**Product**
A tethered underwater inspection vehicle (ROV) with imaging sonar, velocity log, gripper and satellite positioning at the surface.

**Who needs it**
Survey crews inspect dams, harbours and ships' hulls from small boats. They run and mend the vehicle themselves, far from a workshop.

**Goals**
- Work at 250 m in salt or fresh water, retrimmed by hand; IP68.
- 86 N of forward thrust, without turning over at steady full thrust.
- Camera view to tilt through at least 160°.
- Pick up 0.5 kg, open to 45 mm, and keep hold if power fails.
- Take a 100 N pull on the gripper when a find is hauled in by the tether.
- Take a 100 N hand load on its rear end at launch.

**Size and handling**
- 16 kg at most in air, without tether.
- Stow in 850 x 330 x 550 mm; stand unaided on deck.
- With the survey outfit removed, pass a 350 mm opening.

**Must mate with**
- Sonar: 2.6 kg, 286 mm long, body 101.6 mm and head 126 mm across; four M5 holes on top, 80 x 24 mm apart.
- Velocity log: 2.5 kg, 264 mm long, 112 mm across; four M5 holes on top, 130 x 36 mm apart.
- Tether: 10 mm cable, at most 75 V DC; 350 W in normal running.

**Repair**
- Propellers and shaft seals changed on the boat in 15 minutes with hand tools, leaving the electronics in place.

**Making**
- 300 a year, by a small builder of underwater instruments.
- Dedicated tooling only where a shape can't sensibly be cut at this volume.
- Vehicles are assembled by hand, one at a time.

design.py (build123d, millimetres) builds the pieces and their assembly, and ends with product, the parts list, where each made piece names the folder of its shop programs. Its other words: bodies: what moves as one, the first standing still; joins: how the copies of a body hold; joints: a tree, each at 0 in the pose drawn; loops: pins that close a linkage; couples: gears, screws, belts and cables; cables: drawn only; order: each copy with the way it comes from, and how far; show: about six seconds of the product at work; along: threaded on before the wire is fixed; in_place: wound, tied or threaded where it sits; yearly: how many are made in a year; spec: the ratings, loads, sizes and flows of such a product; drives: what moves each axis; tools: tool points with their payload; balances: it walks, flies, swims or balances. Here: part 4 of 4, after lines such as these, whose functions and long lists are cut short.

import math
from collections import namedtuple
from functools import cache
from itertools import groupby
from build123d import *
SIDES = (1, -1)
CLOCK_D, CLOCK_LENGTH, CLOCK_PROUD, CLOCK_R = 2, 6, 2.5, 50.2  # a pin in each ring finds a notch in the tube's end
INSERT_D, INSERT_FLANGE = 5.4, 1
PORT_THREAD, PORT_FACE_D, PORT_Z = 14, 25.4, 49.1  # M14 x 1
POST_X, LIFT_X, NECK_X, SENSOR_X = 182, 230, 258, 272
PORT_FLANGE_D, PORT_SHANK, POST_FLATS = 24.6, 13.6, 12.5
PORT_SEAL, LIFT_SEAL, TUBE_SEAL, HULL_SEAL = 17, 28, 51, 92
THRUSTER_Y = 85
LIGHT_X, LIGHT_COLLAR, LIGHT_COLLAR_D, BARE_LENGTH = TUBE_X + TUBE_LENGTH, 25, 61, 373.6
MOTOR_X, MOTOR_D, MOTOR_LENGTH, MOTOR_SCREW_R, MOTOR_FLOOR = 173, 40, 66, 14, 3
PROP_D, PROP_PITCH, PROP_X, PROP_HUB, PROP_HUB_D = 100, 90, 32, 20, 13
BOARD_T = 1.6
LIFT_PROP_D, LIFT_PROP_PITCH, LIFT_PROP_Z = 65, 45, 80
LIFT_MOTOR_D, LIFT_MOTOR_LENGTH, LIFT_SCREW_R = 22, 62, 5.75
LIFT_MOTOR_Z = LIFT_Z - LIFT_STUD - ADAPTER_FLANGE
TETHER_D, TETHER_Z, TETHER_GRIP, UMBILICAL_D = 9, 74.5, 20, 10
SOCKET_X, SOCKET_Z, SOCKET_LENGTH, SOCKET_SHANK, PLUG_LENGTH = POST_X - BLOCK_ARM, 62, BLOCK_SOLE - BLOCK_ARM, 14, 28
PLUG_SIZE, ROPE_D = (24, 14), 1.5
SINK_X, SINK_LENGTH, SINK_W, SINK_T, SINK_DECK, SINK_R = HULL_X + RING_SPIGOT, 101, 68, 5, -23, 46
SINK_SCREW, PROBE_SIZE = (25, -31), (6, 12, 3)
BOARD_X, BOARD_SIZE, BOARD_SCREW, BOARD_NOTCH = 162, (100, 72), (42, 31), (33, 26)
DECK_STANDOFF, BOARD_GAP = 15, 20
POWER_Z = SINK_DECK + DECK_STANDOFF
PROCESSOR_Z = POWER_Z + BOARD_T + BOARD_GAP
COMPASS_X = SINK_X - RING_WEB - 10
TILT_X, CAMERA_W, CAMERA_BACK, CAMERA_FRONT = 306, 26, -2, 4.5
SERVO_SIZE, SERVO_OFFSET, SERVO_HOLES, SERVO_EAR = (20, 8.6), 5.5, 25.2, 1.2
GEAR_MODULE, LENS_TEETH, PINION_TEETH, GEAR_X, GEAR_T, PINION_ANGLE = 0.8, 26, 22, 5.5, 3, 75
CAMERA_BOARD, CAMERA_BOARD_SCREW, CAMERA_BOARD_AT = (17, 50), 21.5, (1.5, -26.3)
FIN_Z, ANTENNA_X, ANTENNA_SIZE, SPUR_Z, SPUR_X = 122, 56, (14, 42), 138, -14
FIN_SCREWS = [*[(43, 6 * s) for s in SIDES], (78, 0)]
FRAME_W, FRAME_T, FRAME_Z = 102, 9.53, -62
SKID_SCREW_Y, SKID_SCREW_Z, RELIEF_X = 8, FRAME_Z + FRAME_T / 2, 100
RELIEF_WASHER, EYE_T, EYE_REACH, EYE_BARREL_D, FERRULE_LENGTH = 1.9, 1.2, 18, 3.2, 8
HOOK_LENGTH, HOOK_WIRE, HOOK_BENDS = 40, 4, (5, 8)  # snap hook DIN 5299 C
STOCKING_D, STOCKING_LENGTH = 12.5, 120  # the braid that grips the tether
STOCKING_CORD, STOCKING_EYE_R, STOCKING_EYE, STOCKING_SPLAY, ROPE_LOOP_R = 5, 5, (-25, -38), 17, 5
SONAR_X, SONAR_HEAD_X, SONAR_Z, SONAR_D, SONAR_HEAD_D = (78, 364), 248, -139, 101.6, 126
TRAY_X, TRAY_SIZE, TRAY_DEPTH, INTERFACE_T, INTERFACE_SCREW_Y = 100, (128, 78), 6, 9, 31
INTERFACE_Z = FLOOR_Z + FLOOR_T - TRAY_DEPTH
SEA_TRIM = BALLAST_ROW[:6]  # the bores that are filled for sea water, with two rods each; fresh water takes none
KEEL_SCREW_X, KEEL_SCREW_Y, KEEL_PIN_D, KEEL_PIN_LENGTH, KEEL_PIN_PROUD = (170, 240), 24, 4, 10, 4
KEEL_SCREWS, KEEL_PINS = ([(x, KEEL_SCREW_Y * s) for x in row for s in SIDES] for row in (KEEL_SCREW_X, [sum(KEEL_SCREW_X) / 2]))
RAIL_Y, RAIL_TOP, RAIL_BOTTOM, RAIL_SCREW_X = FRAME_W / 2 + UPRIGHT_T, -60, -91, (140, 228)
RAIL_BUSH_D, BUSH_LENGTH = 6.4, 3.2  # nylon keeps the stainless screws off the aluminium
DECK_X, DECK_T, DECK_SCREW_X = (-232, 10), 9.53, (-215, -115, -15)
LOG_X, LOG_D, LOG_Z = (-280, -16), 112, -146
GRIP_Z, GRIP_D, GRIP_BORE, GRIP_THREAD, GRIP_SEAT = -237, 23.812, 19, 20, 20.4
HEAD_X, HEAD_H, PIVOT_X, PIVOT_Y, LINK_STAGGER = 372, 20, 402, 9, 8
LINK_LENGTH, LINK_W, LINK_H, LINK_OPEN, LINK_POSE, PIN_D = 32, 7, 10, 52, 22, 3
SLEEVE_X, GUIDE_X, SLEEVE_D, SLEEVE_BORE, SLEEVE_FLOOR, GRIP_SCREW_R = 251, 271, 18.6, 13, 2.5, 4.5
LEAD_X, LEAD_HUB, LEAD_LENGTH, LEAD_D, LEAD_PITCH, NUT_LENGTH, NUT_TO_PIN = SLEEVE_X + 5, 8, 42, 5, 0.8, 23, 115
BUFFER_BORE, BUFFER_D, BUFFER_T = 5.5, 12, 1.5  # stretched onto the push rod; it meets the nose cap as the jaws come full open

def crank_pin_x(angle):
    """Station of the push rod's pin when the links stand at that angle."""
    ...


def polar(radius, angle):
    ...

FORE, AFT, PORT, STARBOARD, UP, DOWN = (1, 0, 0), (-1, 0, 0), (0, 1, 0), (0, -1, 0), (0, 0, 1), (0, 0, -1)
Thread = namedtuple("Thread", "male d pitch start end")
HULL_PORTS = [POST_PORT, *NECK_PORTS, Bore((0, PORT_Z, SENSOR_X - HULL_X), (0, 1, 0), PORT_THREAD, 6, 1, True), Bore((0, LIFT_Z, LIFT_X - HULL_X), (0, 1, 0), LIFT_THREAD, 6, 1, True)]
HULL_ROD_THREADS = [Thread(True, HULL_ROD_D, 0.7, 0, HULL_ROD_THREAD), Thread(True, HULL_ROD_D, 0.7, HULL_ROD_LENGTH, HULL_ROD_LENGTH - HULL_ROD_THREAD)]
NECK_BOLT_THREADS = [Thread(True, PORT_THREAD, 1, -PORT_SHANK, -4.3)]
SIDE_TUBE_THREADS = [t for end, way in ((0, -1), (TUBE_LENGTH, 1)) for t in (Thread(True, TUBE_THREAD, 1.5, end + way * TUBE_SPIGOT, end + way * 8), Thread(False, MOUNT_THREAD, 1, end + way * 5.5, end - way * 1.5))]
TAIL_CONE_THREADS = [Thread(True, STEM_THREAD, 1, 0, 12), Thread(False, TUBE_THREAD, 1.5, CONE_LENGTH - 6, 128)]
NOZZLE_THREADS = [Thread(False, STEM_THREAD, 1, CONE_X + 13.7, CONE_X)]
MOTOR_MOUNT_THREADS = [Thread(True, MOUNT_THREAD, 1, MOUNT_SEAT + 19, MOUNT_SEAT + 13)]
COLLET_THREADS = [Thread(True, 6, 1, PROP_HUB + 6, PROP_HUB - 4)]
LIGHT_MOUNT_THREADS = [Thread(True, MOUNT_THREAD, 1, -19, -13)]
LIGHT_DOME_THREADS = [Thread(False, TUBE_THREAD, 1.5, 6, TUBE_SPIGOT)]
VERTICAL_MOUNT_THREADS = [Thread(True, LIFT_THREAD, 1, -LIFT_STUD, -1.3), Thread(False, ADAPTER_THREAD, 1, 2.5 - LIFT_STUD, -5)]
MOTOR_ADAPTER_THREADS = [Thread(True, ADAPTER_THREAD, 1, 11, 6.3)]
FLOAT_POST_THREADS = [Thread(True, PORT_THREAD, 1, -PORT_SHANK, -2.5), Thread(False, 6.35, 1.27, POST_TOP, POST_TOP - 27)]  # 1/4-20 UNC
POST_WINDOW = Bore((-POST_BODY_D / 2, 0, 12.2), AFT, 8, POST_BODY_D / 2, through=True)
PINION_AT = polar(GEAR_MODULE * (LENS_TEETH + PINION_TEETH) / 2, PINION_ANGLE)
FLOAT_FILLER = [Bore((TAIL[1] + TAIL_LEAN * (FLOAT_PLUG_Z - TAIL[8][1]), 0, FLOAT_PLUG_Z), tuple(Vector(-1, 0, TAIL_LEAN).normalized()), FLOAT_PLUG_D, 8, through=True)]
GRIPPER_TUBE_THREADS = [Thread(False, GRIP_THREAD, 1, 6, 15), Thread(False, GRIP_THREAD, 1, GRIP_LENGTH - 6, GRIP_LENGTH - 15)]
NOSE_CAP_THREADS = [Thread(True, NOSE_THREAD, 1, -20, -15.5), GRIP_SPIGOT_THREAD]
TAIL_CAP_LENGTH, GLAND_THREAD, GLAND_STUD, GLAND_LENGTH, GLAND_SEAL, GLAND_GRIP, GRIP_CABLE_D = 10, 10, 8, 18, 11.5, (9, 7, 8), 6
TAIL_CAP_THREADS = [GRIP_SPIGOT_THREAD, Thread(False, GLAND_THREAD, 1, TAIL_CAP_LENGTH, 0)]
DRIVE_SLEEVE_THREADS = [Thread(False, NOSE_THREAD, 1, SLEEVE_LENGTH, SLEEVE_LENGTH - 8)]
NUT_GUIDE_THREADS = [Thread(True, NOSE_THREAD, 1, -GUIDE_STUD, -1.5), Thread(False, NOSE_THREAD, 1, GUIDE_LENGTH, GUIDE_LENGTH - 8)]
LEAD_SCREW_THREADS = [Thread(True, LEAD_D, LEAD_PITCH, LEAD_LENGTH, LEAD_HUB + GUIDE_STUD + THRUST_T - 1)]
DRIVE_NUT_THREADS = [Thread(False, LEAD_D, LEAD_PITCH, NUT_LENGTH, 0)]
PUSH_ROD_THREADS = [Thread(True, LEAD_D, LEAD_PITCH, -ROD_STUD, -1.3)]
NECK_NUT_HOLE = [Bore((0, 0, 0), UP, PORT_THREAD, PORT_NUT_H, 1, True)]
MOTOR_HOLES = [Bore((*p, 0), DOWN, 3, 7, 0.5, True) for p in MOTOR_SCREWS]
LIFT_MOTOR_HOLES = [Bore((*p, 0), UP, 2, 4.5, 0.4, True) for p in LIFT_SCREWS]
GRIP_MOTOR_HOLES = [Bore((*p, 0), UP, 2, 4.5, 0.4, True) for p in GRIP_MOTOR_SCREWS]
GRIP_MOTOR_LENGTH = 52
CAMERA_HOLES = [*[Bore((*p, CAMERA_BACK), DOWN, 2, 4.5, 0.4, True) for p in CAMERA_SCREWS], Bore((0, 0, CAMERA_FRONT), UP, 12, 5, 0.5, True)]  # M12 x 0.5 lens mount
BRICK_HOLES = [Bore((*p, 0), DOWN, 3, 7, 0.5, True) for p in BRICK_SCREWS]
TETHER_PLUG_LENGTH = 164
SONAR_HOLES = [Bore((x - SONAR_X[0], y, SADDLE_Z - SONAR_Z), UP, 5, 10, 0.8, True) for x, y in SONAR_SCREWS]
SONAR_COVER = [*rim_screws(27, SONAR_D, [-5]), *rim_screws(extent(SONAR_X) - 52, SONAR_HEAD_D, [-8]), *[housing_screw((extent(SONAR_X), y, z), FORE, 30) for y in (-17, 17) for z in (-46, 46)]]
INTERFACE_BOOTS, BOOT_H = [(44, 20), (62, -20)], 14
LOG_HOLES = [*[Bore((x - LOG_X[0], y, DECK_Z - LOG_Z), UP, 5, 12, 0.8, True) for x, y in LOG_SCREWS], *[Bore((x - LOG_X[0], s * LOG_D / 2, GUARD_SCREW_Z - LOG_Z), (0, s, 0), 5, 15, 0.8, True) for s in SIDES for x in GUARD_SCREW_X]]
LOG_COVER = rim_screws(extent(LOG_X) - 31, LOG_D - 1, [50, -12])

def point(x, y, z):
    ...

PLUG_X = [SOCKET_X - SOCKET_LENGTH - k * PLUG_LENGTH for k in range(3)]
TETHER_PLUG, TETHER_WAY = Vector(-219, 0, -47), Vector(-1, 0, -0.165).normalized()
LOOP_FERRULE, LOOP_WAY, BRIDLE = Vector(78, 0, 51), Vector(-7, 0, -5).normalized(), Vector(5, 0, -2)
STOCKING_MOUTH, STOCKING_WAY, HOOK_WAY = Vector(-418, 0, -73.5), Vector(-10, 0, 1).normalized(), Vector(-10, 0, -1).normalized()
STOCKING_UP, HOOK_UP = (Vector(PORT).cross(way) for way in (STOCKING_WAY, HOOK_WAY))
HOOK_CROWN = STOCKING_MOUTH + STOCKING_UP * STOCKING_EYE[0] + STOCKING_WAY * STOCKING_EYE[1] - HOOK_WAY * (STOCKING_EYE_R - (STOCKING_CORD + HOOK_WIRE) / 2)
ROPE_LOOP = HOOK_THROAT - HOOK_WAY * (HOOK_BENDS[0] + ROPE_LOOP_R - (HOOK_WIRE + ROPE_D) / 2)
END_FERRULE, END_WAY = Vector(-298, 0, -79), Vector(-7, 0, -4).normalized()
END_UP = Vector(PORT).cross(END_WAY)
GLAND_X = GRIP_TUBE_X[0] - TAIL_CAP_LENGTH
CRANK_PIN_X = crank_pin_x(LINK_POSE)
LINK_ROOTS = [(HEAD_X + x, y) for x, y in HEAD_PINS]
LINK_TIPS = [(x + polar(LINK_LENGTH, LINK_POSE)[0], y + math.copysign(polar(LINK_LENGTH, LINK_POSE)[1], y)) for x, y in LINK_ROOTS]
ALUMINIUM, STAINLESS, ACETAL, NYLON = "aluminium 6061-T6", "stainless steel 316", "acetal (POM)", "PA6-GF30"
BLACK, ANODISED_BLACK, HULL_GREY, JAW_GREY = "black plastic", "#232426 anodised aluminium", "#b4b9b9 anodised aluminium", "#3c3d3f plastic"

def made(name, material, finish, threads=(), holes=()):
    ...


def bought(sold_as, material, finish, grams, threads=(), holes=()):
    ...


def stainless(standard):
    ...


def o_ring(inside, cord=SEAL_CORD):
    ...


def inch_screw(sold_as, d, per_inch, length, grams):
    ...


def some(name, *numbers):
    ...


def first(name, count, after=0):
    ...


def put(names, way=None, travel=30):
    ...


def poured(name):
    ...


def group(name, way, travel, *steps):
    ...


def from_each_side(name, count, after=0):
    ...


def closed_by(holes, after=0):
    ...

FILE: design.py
def hinge(name, on, place, axis, **more):
    return {"name": name, "type": "hinge", "on": on, "moves": name, "at": point(*place), "axis": list(axis), **more}


def cable(d, *stops, finish="black rubber"):
    """Each stop is (x, y, z), then its direction and its body where these aren't plain."""
    through = []
    for k, stop in enumerate(stops):
        here = Vector(stop[:3])
        legs = [here - Vector(stops[k - 1][:3])] * (k > 0) + [Vector(s[:3]) - here for s in stops[k + 1 : k + 2]]
        way = Vector(stop[3]) if len(stop) > 3 else sum((leg / leg.length**1.5 for leg in legs), Vector())
        through.append([stop[4] if len(stop) > 4 else "hull", point(*stop[:3]), [round(v, 3) for v in way.normalized()]])
    return {"d": d, "finish": finish, "through": through}


def leads(colours, d, apart, *stops):
    """Single wires that run side by side."""
    shifts = [Vector(apart) * d * (k - (len(colours) - 1) / 2) for k in range(len(colours))]
    return [cable(d, *[(*(Vector(stop[:3]) + shift), *stop[3:]) for stop in stops], finish=f"{colour} plastic") for colour, shift in zip(colours, shifts)]


POLES, PHASES = ("red", "black"), ("red", "yellow", "blue")
THRUSTER_MOTOR = "brushless motor 40 x 66 with long cold-drawn shaft, 48 V 110 W, 2400 rpm, 0.35 N m"
LIFT_MOTOR_NAME = "brushless gear motor 22 x 62, 4:1, 48 V 50 W, 4000 rpm, 0.09 N m"
GRIP_MOTOR = "dc gear motor 16 x 52 with thrust bearing, 12 V 4 W, 250 rpm, 0.08 N m"
GLAND = "subsea cable gland M10 x 1 for 6 mm cable, 100 bar"
SERVO = "hobby servo sub-micro 6 g, 5 V, 180 deg, 0.08 N m"
CAMERA = "colour camera module 26 x 26 with focusing M12 lens, 12 V 1 W"
PROPELLERS = ["port propeller", "starboard propeller", "vertical propeller"]
SEAL_SEATS = ["Tail cone-1", "Tail cone-2", "Vertical mount-1"]
HANDS = ["port", "starboard"]
ROD_RANGE = [crank_pin_x(angle) - CRANK_PIN_X for angle in (0, LINK_OPEN)]

# Where the plugs stand on the boards, from each board's middle
POWER_PLUGS = {"supply": (-34, -23), "link": (-26, 31), "port": (44, 18), "vertical": (44, 0), "starboard": (44, -18)}
PROCESSOR_PLUGS = {"tether": (28.5, 17), "pressure": (28.5, 3), "accessory": (28.5, -14), "port light": (33, 30), "starboard light": (33, -30), "camera": (22, -15), "link": (-26, 24), "compass": (-45, 18), "leak": (-33, -30)}
PLUG_HEIGHTS = {"VH": 16.5, "XH": 10, "PH": 8}  # JST, mated
CAMERA_PLUGS = {"tilt": (0, -15), "camera": (0, -10), "ribbon": (0, -5), "focus": (0, 15)}
INTERFACE = {name: (TILT_X + CAMERA_BOARD_AT[0] + x, CAMERA_BOARD_AT[1] - BOARD_T, z) for name, (x, z) in CAMERA_PLUGS.items()}
POWER = {name: (BOARD_X + x, y, POWER_Z + BOARD_T) for name, (x, y) in POWER_PLUGS.items()}
PROCESSOR = {name: (BOARD_X + x, y, PROCESSOR_Z + BOARD_T) for name, (x, y) in PROCESSOR_PLUGS.items()}
TETHER_END = TETHER_PLUG + TETHER_WAY * TETHER_PLUG_LENGTH
BOOT_Z = INTERFACE_Z + INTERFACE_T + BOOT_H
POST_FOOT_Z, WINDOW_Z, LOOP_R = PORT_Z - PORT_SHANK, PORT_Z + POST_WINDOW.at[2], (PORT_FLANGE_D + ROPE_D) / 2


def plugged(place, family):
    """The last stops of a lead that comes down into an upright plug."""
    return (*place[:2], place[2] + PLUG_HEIGHTS[family], DOWN), (*place, DOWN)


def end_loop():
    """The stops of the rope through its last ferrule, round the snap hook and back."""
    lanes = [[(*(END_FERRULE + END_WAY * along + END_UP * s * ROPE_D / 2), END_WAY * s) for along in (0, FERRULE_LENGTH)[::s]] for s in SIDES]
    bight = [(*(ROPE_LOOP + out * ROPE_LOOP_R), way, "snap hook") for out, way in ((HOOK_UP, HOOK_WAY), (HOOK_WAY, -HOOK_UP), (-HOOK_UP, -HOOK_WAY))]
    return *lanes[0], *bight, *lanes[1]


def through_post(ahead, y):
    """The stops of a core in the post's window and bore."""
    return (POST_X - 5.3 - 0.4 * ahead, y, WINDOW_Z + 0.3 + 0.8 * ahead, (1, 0, -0.5)), (POST_X + ahead, y, WINDOW_Z - 11, DOWN), (POST_X + ahead, y, POST_FOOT_Z, DOWN)


product = {
    "name": "Tethered inspection submersible (ROV) with sonar, gripper and velocity log",
    "yearly": 300,
    "pieces": {
        **made("Hull tube", ALUMINIUM, HULL_GREY, holes=HULL_PORTS),
        **made("Hull ring", ALUMINIUM, HULL_GREY),
        **made("Main dome", "acrylic", "clear"),
        **made("Retaining ring", ALUMINIUM, HULL_GREY),
        **made("Hull rod", STAINLESS, "stainless steel", HULL_ROD_THREADS),
        **made("Neck", ALUMINIUM, HULL_GREY),
        **made("Neck bolt", ALUMINIUM, HULL_GREY, NECK_BOLT_THREADS),
        **made("Side tube", ALUMINIUM, HULL_GREY, SIDE_TUBE_THREADS),
        **made("Motor mount", ALUMINIUM, "aluminium", MOTOR_MOUNT_THREADS),
        **made("Tail cone", ALUMINIUM, HULL_GREY, TAIL_CONE_THREADS),
        **made("Nozzle", NYLON, BLACK, NOZZLE_THREADS),
        **made("Seal cartridge", "acrylic", "clear"),
        **made("Collet", STAINLESS, "stainless steel", COLLET_THREADS),
        **made("Port propeller", NYLON, BLACK),
        **made("Starboard propeller", NYLON, BLACK),
        **made("Vertical propeller", NYLON, BLACK),
        **made("Light mount", ALUMINIUM, "aluminium", LIGHT_MOUNT_THREADS),
        **made("LED board", "FR4", "white plastic"),
        **made("Reflector", ALUMINIUM, "aluminium"),
        **made("Light dome", "acrylic", "clear", LIGHT_DOME_THREADS),
        **made("Vertical mount", ALUMINIUM, HULL_GREY, VERTICAL_MOUNT_THREADS),
        **made("Motor adapter", ALUMINIUM, "aluminium", MOTOR_ADAPTER_THREADS),
        **made("Motor shield", "stainless steel 430", "stainless steel"),
        **made("Splitter", "PET", "clear"),
        **made("Termination block", "rubber CR", "black rubber"),
        **made("Float post", "titanium grade 2", "titanium", FLOAT_POST_THREADS),
        **made("Heat sink", ALUMINIUM, "aluminium"),
        **made("Power board", "FR4", "green plastic"),
        **made("Processor board", "FR4", "green plastic"),
        **made("Camera board", "FR4", "green plastic"),
        **made("Camera base", "ASA", BLACK),
        **made("Camera cradle", "ASA", BLACK),
        **made("Camera cover", "ASA", BLACK),
        **made("Lens gear", ACETAL, "#2458b8 plastic"),
        **made("Focus pinion", ACETAL, "white plastic"),
        **made("Float", "HDPE", "#f2dc12 plastic"),
        **made("Float plug", ACETAL, BLACK),
        **made("Float cap", ACETAL, BLACK),
        **made("Fin cap", ACETAL, BLACK),
        **made("Fin", "ASA", BLACK),
        **made("Top frame", ACETAL, BLACK),
        **made("Thruster stay", ACETAL, BLACK),
        **made("Upright", ACETAL, BLACK),
        **made("Sonar saddle", "HDPE", BLACK),
        **made("Skid floor", "HDPE", BLACK),
        **made("Log rail", ALUMINIUM, ANODISED_BLACK),
        **made("Ballast rod", "brass C360", "brass"),
        **made("Ballast door", ACETAL, BLACK),
        **made("Log deck", "HDPE", BLACK),
        **made("Log guard", STAINLESS, "#3c3d3f paint"),
        **made("Clamp base", ACETAL, BLACK),
        **made("Clamp cap", ACETAL, BLACK),
        **made("Gripper tube", ALUMINIUM, ANODISED_BLACK, GRIPPER_TUBE_THREADS),
        **made("Nose cap", ALUMINIUM, ANODISED_BLACK, NOSE_CAP_THREADS),
        **made("Tail cap", ALUMINIUM, ANODISED_BLACK, TAIL_CAP_THREADS),
        **made("Drive sleeve", ALUMINIUM, "aluminium", DRIVE_SLEEVE_THREADS),
        **made("Nut guide", ALUMINIUM, "aluminium", NUT_GUIDE_THREADS),
        **made("Lead screw", "stainless steel 303", "stainless steel", LEAD_SCREW_THREADS),

        **made("Drive nut", "brass C360", "brass", DRIVE_NUT_THREADS),
        **made("Push rod", STAINLESS, "stainless steel", PUSH_ROD_THREADS),
        **made("Gripper head", ACETAL, JAW_GREY),
        **made("Crank link", ALUMINIUM, "#3c3d3f anodised aluminium"),
        **made("Guide link", ACETAL, JAW_GREY),
        **made("Jaw", ACETAL, JAW_GREY),
        **made("Keel plate", STAINLESS, "black paint"),
        **made("Skid float", "foam", BLACK),
        **made("Boom float", "foam", BLACK),
        "Thruster motor": bought(THRUSTER_MOTOR, "steel", "black paint", 250, holes=MOTOR_HOLES),
        "Thruster rotor": bought(THRUSTER_MOTOR, STAINLESS, "stainless steel", 110),
        "Vertical motor": bought(LIFT_MOTOR_NAME, "steel", "black paint", 125, holes=LIFT_MOTOR_HOLES),
        "Vertical shaft": bought(LIFT_MOTOR_NAME, STAINLESS, "stainless steel", 7),
        "Gripper motor": bought(GRIP_MOTOR, "steel", "nickel", 48, holes=GRIP_MOTOR_HOLES),
        "Gripper shaft": bought(GRIP_MOTOR, STAINLESS, "stainless steel", 2.5),
        "Servo": bought(SERVO, "ABS", "#2458b8 plastic", 5.7),
        "Servo output": bought(SERVO, "brass", "brass", 0.6),
        "Camera": bought(CAMERA, "ABS", BLACK, 9, holes=CAMERA_HOLES),
        "Lens": bought(CAMERA, "glass", "#14161c plastic", 7, [Thread(True, 12, 0.5, 0.5, GEAR_X)]),
        "Converter": bought("quarter-brick DC-DC converter, 75 V to 48 V, 600 W", "aluminium", "black paint", 80, holes=BRICK_HOLES),
        "Compass module": bought("compass, gyro and accelerometer module, 5 V", "FR4", "green plastic", 6),
        "Pressure sensor": bought("pressure and water temperature sensor 0 to 35 bar, M14 x 1, 5 V", "titanium", "titanium", 24, [Thread(True, PORT_THREAD, 1, 0, -7)]),
        "Desiccant pack": bought("indicating desiccant sachet 7 g", "fabric", "white fabric", 7),
        "Accessory socket": bought("wet-mate neoprene socket for vulcanising in, 9 contacts, 300 V 5 A", "rubber CR", "black rubber", 19),
        "Pass-through plug": bought("wet-mate pass-through plug, 9 contacts, 300 V 5 A", "polyurethane", BLACK, 18),
        "Gripper plug": bought("wet-mate plug, 9 contacts, 300 V 5 A", "polyurethane", BLACK, 16),
        "Tether plug": bought("wet-mate in-line tether plug with locking sleeve, 8 contacts, 300 V 10 A", "polyurethane", BLACK, 60),
        "Antenna": bought("potted helical GPS antenna with receiver 14 x 42, 12 V", "ABS", BLACK, 14),
        "Antenna plug": bought("moulded right-angle cable boot 7 mm", "rubber", BLACK, 3),
        "Sonar": bought("multibeam imaging sonar 900 kHz, 130 deg, 48 V 19 W", "aluminium", "black paint", 2600, holes=SONAR_HOLES + SONAR_COVER),
        "Sonar interface": bought("potted Ethernet extender, 48 V 3 W", "polyurethane", "#3a3520 plastic", 130),
        "Velocity log": bought("Doppler velocity log 600 kHz in pressure housing, 48 V 4 W", "polyurethane", BLACK, 2500, holes=LOG_HOLES + LOG_COVER),
        "Float core": bought("two-part rigid polyurethane pour foam, 290 kg/m3, closed cells, for 305 m", "rigid polyurethane foam", "#e6d9a8 plastic", 458),
        "Tether potting": bought("two-part heat-cured epoxy for potting penetrators, for 200 C", "epoxy", BLACK, 5),
        "Leak probe": bought("self-adhesive leak probe with sponge tip, 5 V", "FR4", "green plastic", 0.4),
        "Cable gland": bought(GLAND, "aluminium", ANODISED_BLACK, 7, [Thread(True, GLAND_THREAD, 1, 0, -GLAND_STUD)]),
        "Gland seal": bought(GLAND, "rubber NBR", "black rubber", 0.4),
        "Rope eye": bought("swaged eye No. 8 for 1.5 mm wire rope", STAINLESS, "stainless steel", 1.2),
        "Ferrule": bought("oval swage sleeve for 1.5 mm wire rope", STAINLESS, "stainless steel", 0.6),
        "Snap hook": bought(f"snap hook DIN 5299 C {HOOK_LENGTH} x {HOOK_WIRE}, A4", STAINLESS, "stainless steel", 9),
        "Tether grip": bought("lace-up braided aramid cable grip with offset eye, for 8 to 12 mm cable, 4 kN", "aramid fabric", "black fabric", 9),
        **{f"Thrust bearing {ring} ring": bought("thrust ball bearing F5-10M, 5 x 10 x 4", "bearing steel 100Cr6", "steel", 0.7) for ring in ("shaft", "housing")},
        "Bearing outer ring": {"bought": "BEARING 623"},
        "Bearing inner ring": {"bought": "BEARING 623"},
        "Lip seal": bought("rotary lip seal 3 x 8 x 2, 35 bar", "rubber NBR", "black rubber", 0.1),
        "Inner lip seal": bought("rotary lip seal 3 x 6 x 2, 35 bar", "rubber NBR", "black rubber", 0.05),
        "Rod seal": bought("rod seal 6 x 10 x 3", "rubber NBR", "black rubber", 0.1),
        "Buffer washer": bought(f"polyurethane rubber washer {BUFFER_BORE} x {BUFFER_D} x {BUFFER_T}, 80 Shore A", "polyurethane rubber", "black rubber", 0.15),
        "Hull O-ring": o_ring(HULL_SEAL, 2),
        "Dome O-ring": bought(f"O-ring {HULL_SEAL} x 2, 50 Shore A", "rubber NBR", "black rubber", 1.1),  # soft, so that two rods seat the dome all round
        "Port O-ring": o_ring(PORT_SEAL),
        "Tube O-ring": o_ring(TUBE_SEAL),
        "Mount O-ring": o_ring(LIFT_SEAL),
        "Gland O-ring": o_ring(GLAND_SEAL),
        "Gripper O-ring": o_ring(18),
        "Cartridge O-ring": o_ring(10, 1),
        "Nylon insert": bought("nylon shoulder washer 4.1 x 5.4 x 4.5", "PA6", "white plastic", 0.1),
        "Rail bush": bought(f"nylon shoulder washer 5.1 x {RAIL_BUSH_D} x {BUSH_LENGTH}", "PA6", BLACK, 0.12),
        "Deck bush": bought(f"nylon shoulder washer 4.1 x {INSERT_D} x {BUSH_LENGTH}", "PA6", BLACK, 0.09),
        "Rail spacer": bought("nylon spacer No. 10 x 3/8 x 1/8 in", "PA6", BLACK, 0.18),
        "Frame washer": bought("neoprene washer 3.5 x 9 x 2", "rubber CR", "black rubber", 0.15),
        "Ring pin": bought(f"parallel pin {CLOCK_D} m6 x {CLOCK_LENGTH}, titanium", "titanium", "titanium", 0.08),
        "Seal washer": bought("nylon washer No. 6 x 0.06 in", "PA6", "white plastic", 0.1),
        "Strain relief washer": bought("nylon washer No. 8 x 0.075 in", "PA6", "white plastic", 0.3),
        "Cap washer": bought("fender washer 5.3 x 19 x 1.2", STAINLESS, "stainless steel", 2.5),
        "Skid screw": inch_screw("pan head screw 6-32 x 3/4 in", 3.5, 32, 19.05, 1.8),
        "Strain relief screw": inch_screw("pan head screw 8-32 x 3/8 in", 4.17, 32, 9.53, 1.8),
        "Thumb screw": inch_screw("knurled thumb screw 1/4-20 x 1 in", 6.35, 20, 25.4, 24),
        "Neck nut": bought("nut M14 x 1 with locking patch, 17 across flats, 8 high", "brass", "nickel", 7, holes=NECK_NUT_HOLE),
        "Rod nut": stainless("DIN1587 M4"),
        "Propeller nut": bought("acorn nut DIN 1587 M6", STAINLESS, "stainless steel", 4.6, [Thread(False, 6, 1, 0, 7.2)]),
        "Motor screw": stainless("ISO4762 M3x8"),
        "Adapter screw": stainless("ISO4762 M2x6"),
        "Gripper motor screw": stainless("ISO4762 M2x6"),
        "Set screw": stainless("ISO4026 M2.5x3"),
        "Lock nut": stainless(f"ISO7040 M{LEAD_D}"),
        **{name: stainless(f"ISO7045 M{size}") for name, size in {
            "Reflector screw": "2.5x12", "Heat sink screw": "3x10", "Converter screw": "3x10", "Board screw": "3x6", "Camera base screw": "3x8", "Camera screw": "2x8", "Cap screw": "5x12", "Stay screw": "3x20", "Sonar screw": "5x16",
            "Interface screw": "3x20", "Upright screw": "4x16", "Rail screw": "5x25", "Door screw": "4x12", "Housing screw": "3x6", "Deck screw": "4x20", "Keel screw": "4x20", "Log screw": "5x16", "Clamp screw": "4x35"}.items()},
        **{name: stainless(f"TAPPING {size}") for name, size in {"Servo screw": "2.2x6.5", "Cover screw": "2.2x6.5", "Fin screw": "3.5x16"}.items()},
        "Camera board screw": bought("thread-forming pan head screw 2 x 6", STAINLESS, "stainless steel", 0.3, [Thread(True, 2, -0.9, 0, -6)]),
        "Keel pin": stainless(f"ISO2338 {KEEL_PIN_D}x{KEEL_PIN_LENGTH}"),
        "Crank pin": stainless(f"ISO2338 {PIN_D}x{LINK_H}"),
        **{name: bought(f"knurled pin {PIN_D} x {length}, A4", STAINLESS, "stainless steel", grams) for name, length, grams in (("Tilt pin", 10, 0.56), ("Link pin", HEAD_H, 1.1))},
        **{name: bought(f"male-female hexagon standoff M3 x {length} + 6, 5.5 across flats, aluminium", "aluminium", "aluminium", grams, [Thread(True, 3, 0.5, -0.75, -6), Thread(False, 3, 0.5, length, length - 6)])
           for name, length, grams in (("Short standoff", 10, 0.7), ("Deck standoff", DECK_STANDOFF, 1.05), ("Long standoff", BOARD_GAP, 1.4))},
    },
    "bodies": {
        "hull": ["Hull tube-1"],
        "port propeller": ["Port propeller-1", "Thruster rotor-1", "Bearing inner ring-1", "Collet-1", "Propeller nut-1"],
        "starboard propeller": ["Starboard propeller-1", "Thruster rotor-2", "Bearing inner ring-2", "Collet-2", "Propeller nut-2"],
        "vertical propeller": ["Vertical propeller-1", "Vertical shaft-1", "Bearing inner ring-3", "Collet-3", "Propeller nut-3"],
        "camera tilt": ["Camera cradle-1", "Tilt pin-1", "Servo output-1", "Servo-2", *some("Servo screw", 3, 4), "Camera-1", *first("Camera screw", 2), "Camera cover-1", *first("Cover screw", 2)],
        "focus": ["Servo output-2", "Focus pinion-1"],
        "lens": ["Lens-1", "Lens gear-1"],
        "gripper": ["Lead screw-1", "Gripper shaft-1", "Set screw-1", *first("Thrust bearing shaft ring", 2), "Lock nut-1"],
        "push rod": ["Push rod-1", "Drive nut-1", "Set screw-2", "Buffer washer-1", "Crank pin-1"],
        "tether plug": ["Tether plug-1"],
        "tether grip": ["Tether grip-1"],
        "snap hook": ["Snap hook-1"],
        **{f"{hand} {body}": names for n, hand in enumerate(HANDS, 1) for body, names in (("crank", [f"Crank link-{n}"]), ("guide", [f"Guide link-{n}"]), ("jaw", [f"Jaw-{n}", *some("Link pin", n + 4, n + 6, n + 8)]))},
    },
    "joins": [
        *[[f"Ring pin-{n}", f"Hull ring-{n}", "press"] for n in (1, 2)],
        *[[f"Keel pin-{n}", "Skid floor-1", "press"] for n in (1, 2)],
        *[[f"Bearing outer ring-{n}", seat, "press"] for n, seat in enumerate(SEAL_SEATS, 1)],
        *[[f"Cartridge O-ring-{n}", seat, "press"] for n, seat in enumerate(SEAL_SEATS, 1)],  # a push fit that the sea holds home
        *[[f"{seal}-{n}", f"Seal cartridge-{n}", "press"] for n in (1, 2, 3) for seal in ("Inner lip seal", "Lip seal")],
        ["Seal washer-1", "Seal cartridge-3", "press"],
        *[[f"Collet-{n}", shaft, "clamp"] for n, shaft in enumerate(["Thruster rotor-1", "Thruster rotor-2", "Vertical shaft-1"], 1)],
        ["Motor shield-1", "Vertical motor-1", "glue"],
        *[["Splitter-1", tube, "rests"] for tube in first("Side tube", 2)],
        *[["Termination block-1", insert, "overmould"] for insert in ("Float post-1", "Tether potting-1", "Accessory socket-1")],
        *[["Tether potting-1", wired, "glue"] for wired in ("Float post-1", "Accessory socket-1")],
        ["Leak probe-1", "Heat sink-1", "glue"],
        # The plugs hold by the grip of their contacts and pull off by hand
        ["Pass-through plug-1", "Accessory socket-1", "press"],
        ["Pass-through plug-2", "Pass-through plug-1", "press"],
        ["Gripper plug-1", "Pass-through plug-2", "press"],
        ["Desiccant pack-1", "Hull ring-1", "glue"],  # a pad of tape that peels off
        ["Tilt pin-1", "Camera cradle-1", "press"],
        ["Servo output-1", "Camera cradle-1", "press"],  # a spline, pushed in and shut in by the cheeks
        ["Focus pinion-1", "Servo output-2", "press"],
        ["Lens gear-1", "Lens-1", "press"],
        ["Float plug-1", "Float-1", "snap"],
        ["Antenna plug-1", "Fin-1", "press"],
        ["Rod seal-1", "Nose cap-1", "press"],
        ["Crank pin-1", "Push rod-1", "press"],
        ["Buffer washer-1", "Push rod-1", "press"],
        *[[pin, "Gripper head-1", "press"] for pin in first("Link pin", 4) + some("Link pin", 11, 12)],
        *[[pin, f"Jaw-{n}", "press"] for n in (1, 2) for pin in some("Link pin", n + 4, n + 6, n + 8)],
    ],
    "joints": [
        *[hinge(name, "hull", (PROP_X, s * THRUSTER_Y, 0), FORE) for name, s in zip(PROPELLERS, SIDES)],
        hinge("vertical propeller", "hull", (LIFT_X, 0, LIFT_PROP_Z), UP),
        hinge("camera tilt", "hull", (TILT_X, 0, 0), STARBOARD, range=[-90, 90]),
        hinge("focus", "camera tilt", (TILT_X + GEAR_X, *PINION_AT), FORE, range=[-75, 75]),
        hinge("lens", "camera tilt", (TILT_X + GEAR_X, 0, 0), FORE, type="screw", pitch=0.5, range=[-75 * PINION_TEETH / LENS_TEETH, 75 * PINION_TEETH / LENS_TEETH]),
        hinge("gripper", "hull", (LEAD_X, 0, GRIP_Z), AFT, range=[travel * 360 / LEAD_PITCH for travel in ROD_RANGE]),
        hinge("push rod", "hull", (HEAD_X, 0, GRIP_Z), FORE, type="slide", range=ROD_RANGE),
        *[hinge(f"{hand} {link}", "hull", (*LINK_ROOTS[n + k], GRIP_Z), UP) for n, hand in enumerate(HANDS) for link, k in (("crank", 0), ("guide", 2))],
        *[hinge(f"{hand} jaw", f"{hand} crank", (*LINK_TIPS[n], GRIP_Z), UP) for n, hand in enumerate(HANDS)],
        hinge("tether plug", "hull", TETHER_PLUG, TETHER_WAY, type="ball", slack=True),  # no joint: it hangs on the tether's lead
        hinge("snap hook", "hull", ROPE_LOOP + HOOK_WAY * ROPE_LOOP_R, HOOK_WAY, type="ball", slack=True),  # it hangs in the rope's loop
        hinge("tether grip", "snap hook", HOOK_CROWN, HOOK_WAY, type="ball", slack=True),  # its eye hangs in the hook
    ],
    "loops": [
        *[{"between": [f"{hand} crank", "push rod"], "type": "slot", "at": point(CRANK_PIN_X, 0, GRIP_Z), "axis": list(UP), "along": list(Vector(CRANK_PIN_X - PIVOT_X, -s * PIVOT_Y).normalized())} for hand, s in zip(HANDS, SIDES)],
        *[{"between": [f"{hand} guide", f"{hand} jaw"], "at": point(*LINK_TIPS[n + 2], GRIP_Z), "axis": list(UP)} for n, hand in enumerate(HANDS)],
    ],
    "couples": [
        {"follows": "lens", "drive": "focus", "ratio": -PINION_TEETH / LENS_TEETH, "between": ["Lens gear-1", "Focus pinion-1"]},
        {"follows": "push rod", "drive": "gripper", "ratio": LEAD_PITCH / 360, "between": ["Drive nut-1", "Lead screw-1"]},
    ],
    "drives": [
        *[{"joint": name, "by": [f"Thruster motor-{n}", f"Thruster rotor-{n}"], "rated": 0.35, "peak": 0.6, "speed": 14400} for n, name in enumerate(PROPELLERS[:2], 1)],
        {"joint": "vertical propeller", "by": ["Vertical motor-1", "Vertical shaft-1"], "rated": 0.09, "peak": 0.18, "speed": 24000},
        {"joint": "camera tilt", "by": ["Servo-1", "Servo output-1"], "rated": 0.03, "peak": 0.08, "speed": 180},
        {"joint": "focus", "by": ["Servo-2", "Servo output-2"], "rated": 0.03, "peak": 0.08, "speed": 180},
        {"joint": "gripper", "by": ["Gripper motor-1", "Gripper shaft-1"], "rated": 0.08, "peak": 0.12, "speed": 1500},
    ],
    "tools": [{"on": "Jaw-1", "at": point(LINK_TIPS[0][0] + 22, LINK_TIPS[0][1] - PIVOT_Y, GRIP_Z), "payload_kg": 0.5}],
    # Buoyancy acts 28 above the centre of mass and rights it with up to 4 N m, which outweighs the couple of full thrust and drag.
    # The thrusters give 43 N a side and 19 N up; the controller ramps them, and eases them by the pitch that the compass module reads.
    "balances": True,  # it swims; on deck it rests on the gripper clamp and the log guards
    # Rails. 75 V, 5 A, 8 A peak: from the console down the tether to the power board's fuse, surge clamp and capacitor, and so to the converter.
    # The console's switch is the stop, and cuts all drives.
    # 48 V, 12.5 A (all peaks together take 11.6), with a clamp that conducts from 53 V: from the converter, through a fuse each, to the three bridges and the processor board;
    # there each lamp and the accessory port have a fuse of their own.
    # 12 V, 3 A: from the processor board's step-down converter to camera and gripper bridge, and through a fuse to the antenna.
    # 12 V, 0.5 A: from the power board's step-down converter to the gate drivers.
    # 5 V: a regulator each on the power board (drive controllers) and the processor board (controller, compass, sensors, leak probe), 0.1 A;
    # a step-down converter on the camera board (servos), 1 A.
    # Thrusters: one three-phase bridge of 100 V transistors each, with its own link capacitors, commutated by back-EMF; its gate driver keeps a dead time,
    # and by a shunt cuts it off at 4 A, the vertical one at 2 A. Depth and water temperature: a 16-bit converter on the processor board.
    # Lights: one constant off-time driver each, 0.39 A, two leads through the neck. Gripper: its H-bridge, limited to 0.5 A, through the accessory chain.
    # Servos and camera: the camera board, by the ribbon. Sonar, log and antenna: the accessory chain. There are no brakes or fans.
    # The leads that are fixed in the hull reach out of its rear mouth; there they get their housings and are plugged, and they fold into loops as the
    # board set slides in. The supply's plug goes in last, from aft through the ring.
    "cables": [
        cable(TETHER_D, (SOCKET_X + TETHER_GRIP, 0, TETHER_Z, AFT), (100, 0, TETHER_Z, AFT), (6, 4, 71), (-73, 36, 49), (-137, 56, 13), (-180, 22, -32), (*TETHER_PLUG, TETHER_WAY, "tether plug"), (*TETHER_END, TETHER_WAY, "tether plug")),
        cable(UMBILICAL_D, (*TETHER_END, TETHER_WAY, "tether plug"), *[(*(STOCKING_MOUTH + STOCKING_WAY * along), STOCKING_WAY, "tether grip") for along in (0, STOCKING_LENGTH, STOCKING_LENGTH + 15)], finish="#e8d820 plastic"),
        # The strain relief is a bridle from the skid and from a loop round the post's flange. Its swaged end loop is hooked to the grip on the tether,
        # beyond the plug; whichever way the tether pulls, it is taut before the lead.
        cable(ROPE_D, *[(RELIEF_X - back, 0, FRAME_Z - RELIEF_WASHER - EYE_BARREL_D / 2 - 0.1, AFT) for back in (9, EYE_REACH)], (75, 0, -63, (-7, 0, 6)), (10, 0, -5, (-7, 0, 6)),
              *[(*(BRIDLE - Vector(back, 0, ROPE_D / 2)), AFT) for back in (0, FERRULE_LENGTH)], (-130, -7, -8), (-230, -14, -48), *end_loop(), finish="stainless steel"),
        *[cable(ROPE_D, (POST_X + LOOP_R, 0, 51.7, (0, s, 0)), (*(Vector(POST_X, 0, 51.4) + polar(LOOP_R, s * 45)), (-1, s, 0)), (POST_X, s * LOOP_R, 51, AFT), (116, s * LOOP_R, 50.4, AFT), (97, s * 7, 52.8), (85, s * 2, 53.9, (-1, -0.3 * s, 0)),
                *[(*(LOOP_FERRULE + LOOP_WAY * back + Vector(0, s * ROPE_D / 2)), LOOP_WAY) for back in (0, FERRULE_LENGTH)], *leg, finish="stainless steel")
          for s, leg in zip(SIDES, ([], [(10, 0, 1, LOOP_WAY), *[(*(BRIDLE + Vector(-back, 0, ROPE_D / 2)), AFT) for back in (0, FERRULE_LENGTH)]]))],
        cable(6, (PLUG_X[0] - 20, 12, SOCKET_Z, PORT), (74, 29, 58), (44, 20, 44), (26, 19, 0), (22, 16, -80), (32, 19, -150), (*INTERFACE_BOOTS[0], BOOT_Z, DOWN)),
        cable(6, (*INTERFACE_BOOTS[1], BOOT_Z, UP), (61, -20, -140), (38, -16, -102), (12, -8, -120), (28, 0, -145), (SONAR_X[0] - 20, 0, SONAR_Z - 9, FORE)),
        cable(5, (PLUG_X[1] - 14, -12, SOCKET_Z, STARBOARD), (54, -27, 56), (34, -20, 36), (28, -14, 0), (26, -8, -70), (10, -2, -104), (LOG_X[1], 0, LOG_Z + 36, AFT)),
        cable(GRIP_CABLE_D, (PLUG_X[2] - 32, 0, SOCKET_Z, AFT), (4, 5, 42, DOWN), (36, 9, -20), (50, 16, -70), (70, 44, -120), (74, 58, -190), (92, 56, -233), (122, 14, -237), (GLAND_X - GLAND_LENGTH, 0, GRIP_Z, FORE),
              (SLEEVE_X - GRIP_MOTOR_LENGTH, 0, GRIP_Z, FORE)),
        cable(4, (SPUR_X - 26, 0, SPUR_Z - 3, (1, 0, -0.8)), (-8, -4, 104), (18, -16, 74), (PLUG_X[2] - 10, -12, SOCKET_Z, (1, 0.6, 0))),
        cable(2.5, (SPUR_X + 8, 0, SPUR_Z, FORE), (ANTENNA_X - ANTENNA_SIZE[0] / 2, 0, SPUR_Z, FORE)),
        cable(3, (SOCKET_X + SOCKET_SHANK, 0, SOCKET_Z, FORE), *through_post(-1.2, 0), (169, -3, 23, AFT), (144, -7, 26, AFT), (134, -14, 28, STARBOARD), (146, -22, 31, FORE), (180, -19, 33.5), *plugged(PROCESSOR["accessory"], "PH"), finish="blue plastic"),
        cable(2, (SOCKET_X + TETHER_GRIP, 1.4, TETHER_Z, (1, 0, -0.5)), *through_post(1.8, 1.4), (174, 6, 21, AFT), (141, 4, 27, AFT), (132, 11, 29, PORT), (141, 18, 31, FORE), (182, 17, 32, FORE),
              *plugged(PROCESSOR["tether"], "PH"), finish="white plastic"),
        *leads(POLES, 1.4, PORT, (SOCKET_X + TETHER_GRIP, -1, TETHER_Z, (1, 0, -0.5)), *through_post(1.8, -1), (174, 2, 20, AFT), (145, -2, 37, AFT), (116, -22, 28), (105, -29, 12, DOWN),
               (112, POWER["supply"][1], -2, FORE), (POWER["supply"][0] - 5, POWER["supply"][1], -2, FORE), (*POWER["supply"], DOWN)),
        cable(1.4, (*POWER["link"], UP), (*POWER["link"][:2], 3, UP), (136, 38, 15, UP), (136, 35, 26), (136, 29.5, 31, STARBOARD), *plugged(PROCESSOR["link"], "XH"), finish="grey plastic"),
        *[lead for hand, s in zip(HANDS, SIDES) for lead in (
            *leads(PHASES, 1.4, (0.7, -0.7 * s, 0.7), (MOTOR_X + MOTOR_LENGTH, s * (THRUSTER_Y + 5), 2, FORE), (NECK_X - 1, s * 68, 1.5, (0, -s, 0)), (NECK_X - 1, s * 35, 1.5, (0, -s, 0)), (252, s * 22, 12, UP),
                   (261, s * 16, 23, FORE), (269, s * 14, 0, DOWN), (248, s * 14, -34, AFT), (227, s * 19, -12, UP), (224, s * 19, 11, UP), (215, s * 18, 20, AFT), *plugged(POWER[hand], "VH")),
            *leads(POLES, 1, (0.7, 0.7, 0.7), (LIGHT_X + LIGHT_COLLAR, s * THRUSTER_Y, 0, AFT), (304, s * THRUSTER_Y, 0, AFT), (292, s * THRUSTER_Y, 16, AFT), (274, s * THRUSTER_Y, -15, AFT),
                   (NECK_X + 1, s * 68, -2, (0, -s, 0)), (NECK_X + 1, s * 35, -2, (0, -s, 0)), (264, s * 24, 10, UP), (269, s * 22, 16, FORE), (274, s * 21, 0, DOWN), (248, s * 20, -34, AFT), (222, s * 26, -12, UP),
                   (220, s * 27, 16, UP), (202, s * 28, 29, AFT), *plugged(PROCESSOR[f"{hand} light"], "PH")))],
        cable(2, (LIFT_X, 0, LIFT_MOTOR_Z - LIFT_MOTOR_LENGTH, DOWN), (240, 0, -39, FORE), (262, 4, 0, UP), (250, 11, 27), (228, 16, 26, AFT), (212, 8, 20), *plugged(POWER["vertical"], "VH"), finish="red plastic"),
        cable(2, (SENSOR_X, 0, PORT_Z - 7, DOWN), (267, -3, -18, DOWN), (257, -4, -32, AFT), (247, -6, -18, UP), (245, -10, 18, UP), (230, -16, 30, AFT), (212, -4, 31), (199, 3, 31, AFT),
              *plugged(PROCESSOR["pressure"], "PH"), finish="grey plastic"),
        cable(1.2, (SINK_X + SINK_T + PROBE_SIZE[2], 0, -37, FORE), (127, -18, -36, STARBOARD), (129, -36.5, -27), (129, -40, 0, UP), (129, -38, 23), (129, -34, 27.5, PORT), *plugged(PROCESSOR["leak"], "PH"), finish="grey plastic"),
        cable(1.6, (COMPASS_X + 4, 18, 18, FORE), (103, 18, 22), (111, 18, 29, FORE), *plugged(PROCESSOR["compass"], "PH"), finish="grey plastic"),
        cable(1, (*PROCESSOR["camera"], UP), (*PROCESSOR["camera"][:2], 21, UP), (194, -24, 29, FORE), (250, -26, 25, FORE), (270, -28, -22, FORE), (283, -31, 8, FORE), (293, -31, 4), (302, -35, -3), (*INTERFACE["ribbon"], PORT), finish="grey plastic"),
        cable(1.2, (TILT_X - SERVO_SIZE[1] / 2, 31, -8, AFT), (285, 30, -10), (270, 0, -22), (285, -29, -13), (301, -34, -13), (*INTERFACE["tilt"], PORT), finish="orange plastic"),
        cable(1.2, (TILT_X + CAMERA_BACK, 0, 0, AFT, "camera tilt"), (TILT_X - 9, 0, 0, AFT, "camera tilt"), (280, -18, 0, STARBOARD), (291, -30, -5, FORE), (302, -35, -9), (*INTERFACE["camera"], PORT), finish="yellow plastic"),
        cable(1.2, (TILT_X + CAMERA_BACK - 11, -6, PINION_AT[1], AFT, "camera tilt"), (276, -18, 10, STARBOARD), (290, -29, 12, FORE), (301, -34, 13), (*INTERFACE["focus"], PORT), finish="orange plastic"),
    ],
    "order": [
        put("Hull tube-1"),
        *[step for n, s in enumerate(SIDES) for step in (
            put(first("Port O-ring", 2, 2 * n), (0, s, 0)),
            *group(f"side tube {n + 1}", (0, s, 0), 40, put(f"Side tube-{n + 1}"), *[{"put": [bolt], "path": [[0, 31 * s, 0], [110, 0, 0]]} for bolt in first("Neck bolt", 2, 2 * n)],
                   put(first("Port O-ring", 2, 2 * n + 4), (0, -s, 0)), put(first("Neck", 2, 2 * n), (0, -s, 0)), put(f"Tube O-ring-{n + 1}", AFT), put(f"Tube O-ring-{n + 3}", FORE)),
            {"put": first("Neck nut", 2, 2 * n), "path": [[0, -30 * s, 0], [100, 0, 0]]})],
        put(["Mount O-ring-1", *some("Port O-ring", 9, 10)], UP),
        *group("vertical thruster", UP, 100, put(["Vertical motor-1", "Vertical shaft-1"]), put("Motor shield-1", DOWN, 60), put("Motor adapter-1", UP, 70), put(first("Adapter screw", 3), UP, 70),
               *group("vertical mount", UP, 70, put("Vertical mount-1"), put(["Bearing outer ring-3", "Bearing inner ring-3"], UP))),
        put("Pressure sensor-1", UP),
        *group("termination", UP, 40, put("Float post-1"), put("Accessory socket-1", AFT, 60), poured("Tether potting-1"), put("Termination block-1", UP, 60)),
        {"put": ["Neck nut-5"], "path": [[0, 0, -30], [-110, 0, 0]]},
        *[step for n in (1, 2) for step in (
            *group(f"drive {n}", AFT, 120, put([f"Thruster motor-{n}", f"Thruster rotor-{n}"]), put(f"Motor mount-{n}", AFT, 190), put(first("Motor screw", 3, 3 * n - 3), AFT)),
            *group(f"cone {n}", AFT, 200, put(f"Tail cone-{n}"), put([f"Bearing outer ring-{n}", f"Bearing inner ring-{n}"], AFT)))],
        *group("board set", AFT, 140, put("Heat sink-1"), put("Leak probe-1", FORE), put("Converter-1", UP), put(first("Converter screw", 2), DOWN), put(first("Deck standoff", 4), UP), put("Power board-1", UP), put(first("Long standoff", 4), UP),
               put("Processor board-1", UP), put(first("Board screw", 4), UP),
               *group("rear ring", AFT, 30, put("Hull ring-1"), put("Ring pin-1", AFT), put("Hull O-ring-1", FORE), put(first("Short standoff", 2), AFT), put("Compass module-1", AFT), put(some("Board screw", 5, 6), AFT)),
               put(first("Heat sink screw", 2), AFT), put("Desiccant pack-1", AFT)),
        *group("camera", FORE, 50, put("Hull ring-2"), put("Ring pin-2", FORE), put("Hull O-ring-2", AFT),
               *group("camera mount", FORE, 40, put("Camera base-1"),
                      *group("cradle", FORE, 40, put("Camera cradle-1"), put(["Camera-1", "Lens-1"], FORE), put(first("Camera screw", 2), AFT), put(["Servo-2", "Servo output-2"], FORE), put(some("Servo screw", 3, 4), FORE),
                             put("Lens gear-1", FORE), put("Focus pinion-1", FORE), put("Camera cover-1", FORE), put(first("Cover screw", 2), FORE)),
                      put(["Servo-1", "Servo output-1"], PORT), put(first("Servo screw", 2), PORT), put("Tilt pin-1", STARBOARD), put("Camera board-1", STARBOARD), put(first("Camera board screw", 2), STARBOARD)),
               put(first("Camera base screw", 3), FORE, 40)),
        *[put(names, way, 60) for n, way in ((1, AFT), (2, FORE)) for names in (f"Dome O-ring-{n}", f"Main dome-{n}", f"Retaining ring-{n}", some("Nylon insert", 2 * n - 1, 2 * n, 2 * n + 3, 2 * n + 4))],
        put(first("Hull rod", 2), FORE, 250), put(some("Rod nut", 1, 2), AFT), put(some("Rod nut", 3, 4), FORE),
        *[put(names, FORE, 60) for names in (first("Light mount", 2), first("LED board", 2), first("Reflector", 2), first("Reflector screw", 4), first("Light dome", 2))],
        *group("skid", DOWN, 60, put("Top frame-1"), put(first("Frame washer", 2), FORE), put("Strain relief washer-1", DOWN), put("Rope eye-1", DOWN), put("Strain relief screw-1", DOWN), *from_each_side("Thruster stay", 1), *from_each_side("Stay screw", 1),
               put("Skid float-1", DOWN, 40),
               *group("sonar frame", DOWN, 50, put("Sonar-1"), *closed_by(SONAR_COVER), put("Sonar saddle-1", UP), put(first("Sonar screw", 4), UP), *from_each_side("Upright", 1), *from_each_side("Upright screw", 2),
                      *group("floor", DOWN, 50, put("Skid floor-1"), put("Sonar interface-1", UP), put(first("Interface screw", 2), UP),
                             *[put(first("Ballast rod", len(SEA_TRIM), k * len(SEA_TRIM)), PORT, 110) for k in (0, 1)], put("Ballast door-1", PORT), put(first("Door screw", 2), PORT),
                             put(first("Keel pin", len(KEEL_PINS)), DOWN), put("Keel plate-1", DOWN), put(first("Keel screw", len(KEEL_SCREWS)), DOWN)),
                      *from_each_side("Upright screw", 2, 4)),
               *from_each_side("Rail spacer", 2), *from_each_side("Log rail", 1), *from_each_side("Rail bush", 4), *from_each_side("Rail screw", 4)),
        put(some("Skid screw", 3, 4), FORE), put(some("Skid screw", 1, 2), AFT),

        *group("velocity log", DOWN, 60, put("Velocity log-1"), *closed_by(LOG_COVER, len(SONAR_COVER)), put("Boom float-1", UP), put("Log deck-1", UP), put(first("Log screw", 4), UP), *from_each_side("Log guard", 1), *from_each_side("Log screw", 3, 4)),
        *from_each_side("Deck bush", 3), *from_each_side("Deck screw", 3),
        put(first("Nozzle", 2), AFT, 110),
        *[step for n, way, back in ((1, AFT, FORE), (2, AFT, FORE), (3, UP, DOWN)) for step in group(f"cartridge {n}", way, 90, put(f"Seal cartridge-{n}"), put(f"Inner lip seal-{n}", way), put(f"Lip seal-{n}", way), put(f"Cartridge O-ring-{n}", back))],
        put("Seal washer-1", UP), put("Splitter-1", UP, 70),
        *[put(name, way, 50) for n, way in ((1, AFT), (2, AFT), (3, UP)) for name in (f"Collet-{n}", f"{PROPELLERS[n - 1].capitalize()}-1", f"Propeller nut-{n}")],
        *group("gripper", DOWN, 40, put(["Gripper motor-1", "Gripper shaft-1"]), put("Drive sleeve-1", FORE), put(first("Gripper motor screw", 2), FORE, 70),
               *group("lead screw", FORE, 70, put("Lead screw-1"), put(["Thrust bearing shaft ring-1", "Thrust bearing housing ring-1"], FORE, 40), put("Nut guide-1", FORE, 40),
                      put(["Thrust bearing housing ring-2", "Thrust bearing shaft ring-2"], FORE, 60), put("Lock nut-1", FORE, 60)),
               put("Set screw-1", UP),
               *group("push rod", FORE, 60, put("Push rod-1"), put("Buffer washer-1", AFT), put("Drive nut-1", AFT), put("Set screw-2", UP)),
               *group("nose cap", FORE, 110, put("Nose cap-1"), put("Gripper O-ring-1", AFT), put("Rod seal-1", FORE)),
               put("Gripper tube-1", AFT, 140), *group("tail cap", AFT, 30, put("Tail cap-1"), put("Gripper O-ring-2", FORE), put("Gland O-ring-1", AFT), put(["Cable gland-1", "Gland seal-1"], AFT)),
               put("Gripper head-1", FORE, 50), put(some("Link pin", 11, 12), UP), *from_each_side("Crank link", 1), put("Crank pin-1", UP), *from_each_side("Guide link", 1), put(first("Link pin", 4), UP),
               put(first("Jaw", 2), FORE), put(first("Link pin", 6, 4), UP), put("Clamp base-1", UP), put("Clamp cap-1", DOWN)),
        put(first("Clamp screw", 4), DOWN, 50),
        put(first("Ferrule", 2), UP), put("Ferrule-3", DOWN), put("Pass-through plug-1", AFT), put("Pass-through plug-2", AFT), put("Gripper plug-1", AFT), put("Tether plug-1", UP),
        put("Snap hook-1", DOWN), {"put": ["Tether grip-1"], "in_place": "tied"},
        *group("float", UP, 110, put("Float-1"), poured("Float core-1"), put("Float plug-1", FLOAT_FILLER[0].out), put("Float cap-1", UP, 40),
               *group("fin", UP, 50, put("Fin-1"), put("Antenna-1", DOWN, 60), put("Antenna plug-1", AFT), put("Fin cap-1", DOWN), put(first("Fin screw", len(FIN_SCREWS)), DOWN)),
               put(first("Cap washer", 2), DOWN), put(first("Cap screw", 2), DOWN)),
        put("Thumb screw-1", UP, 60),
    ],
    "show": [
        {"light": True, "seconds": 0.3},
        {"move": {"port propeller": -1440, "starboard propeller": 1440, "vertical propeller": 1080, "camera tilt": 45, "gripper": 2200}, "seconds": 2},
        {"move": {"port propeller": -2160, "starboard propeller": 2160, "vertical propeller": 1800, "camera tilt": -55, "focus": 60}, "seconds": 1.2},
        {"move": {"port propeller": -720, "starboard propeller": 720, "vertical propeller": 0, "focus": -30, "gripper": -1680}, "seconds": 2.8},
    ],
    "spec": {"grams": 12800, "volts": 75, "watts": 350, "ip": 68, "loads": [
        *[{"on": f"{name.capitalize()}-1", "newtons": 43, "way": list(FORE), "at": point(PROP_X, s * THRUSTER_Y, 0)} for name, s in zip(PROPELLERS, SIDES)],
        {"on": "Jaw-1", "newtons": 100, "way": list(FORE), "at": point(LINK_TIPS[0][0] + 22, LINK_TIPS[0][1] - PIVOT_Y, GRIP_Z)},  # a find that is hauled in by the tether
        {"on": "Log deck-1", "newtons": 100, "way": list(DOWN), "at": point(DECK_X[0] + 10, 0, RAIL_TOP)},  # a hand at launch
    ]},
}
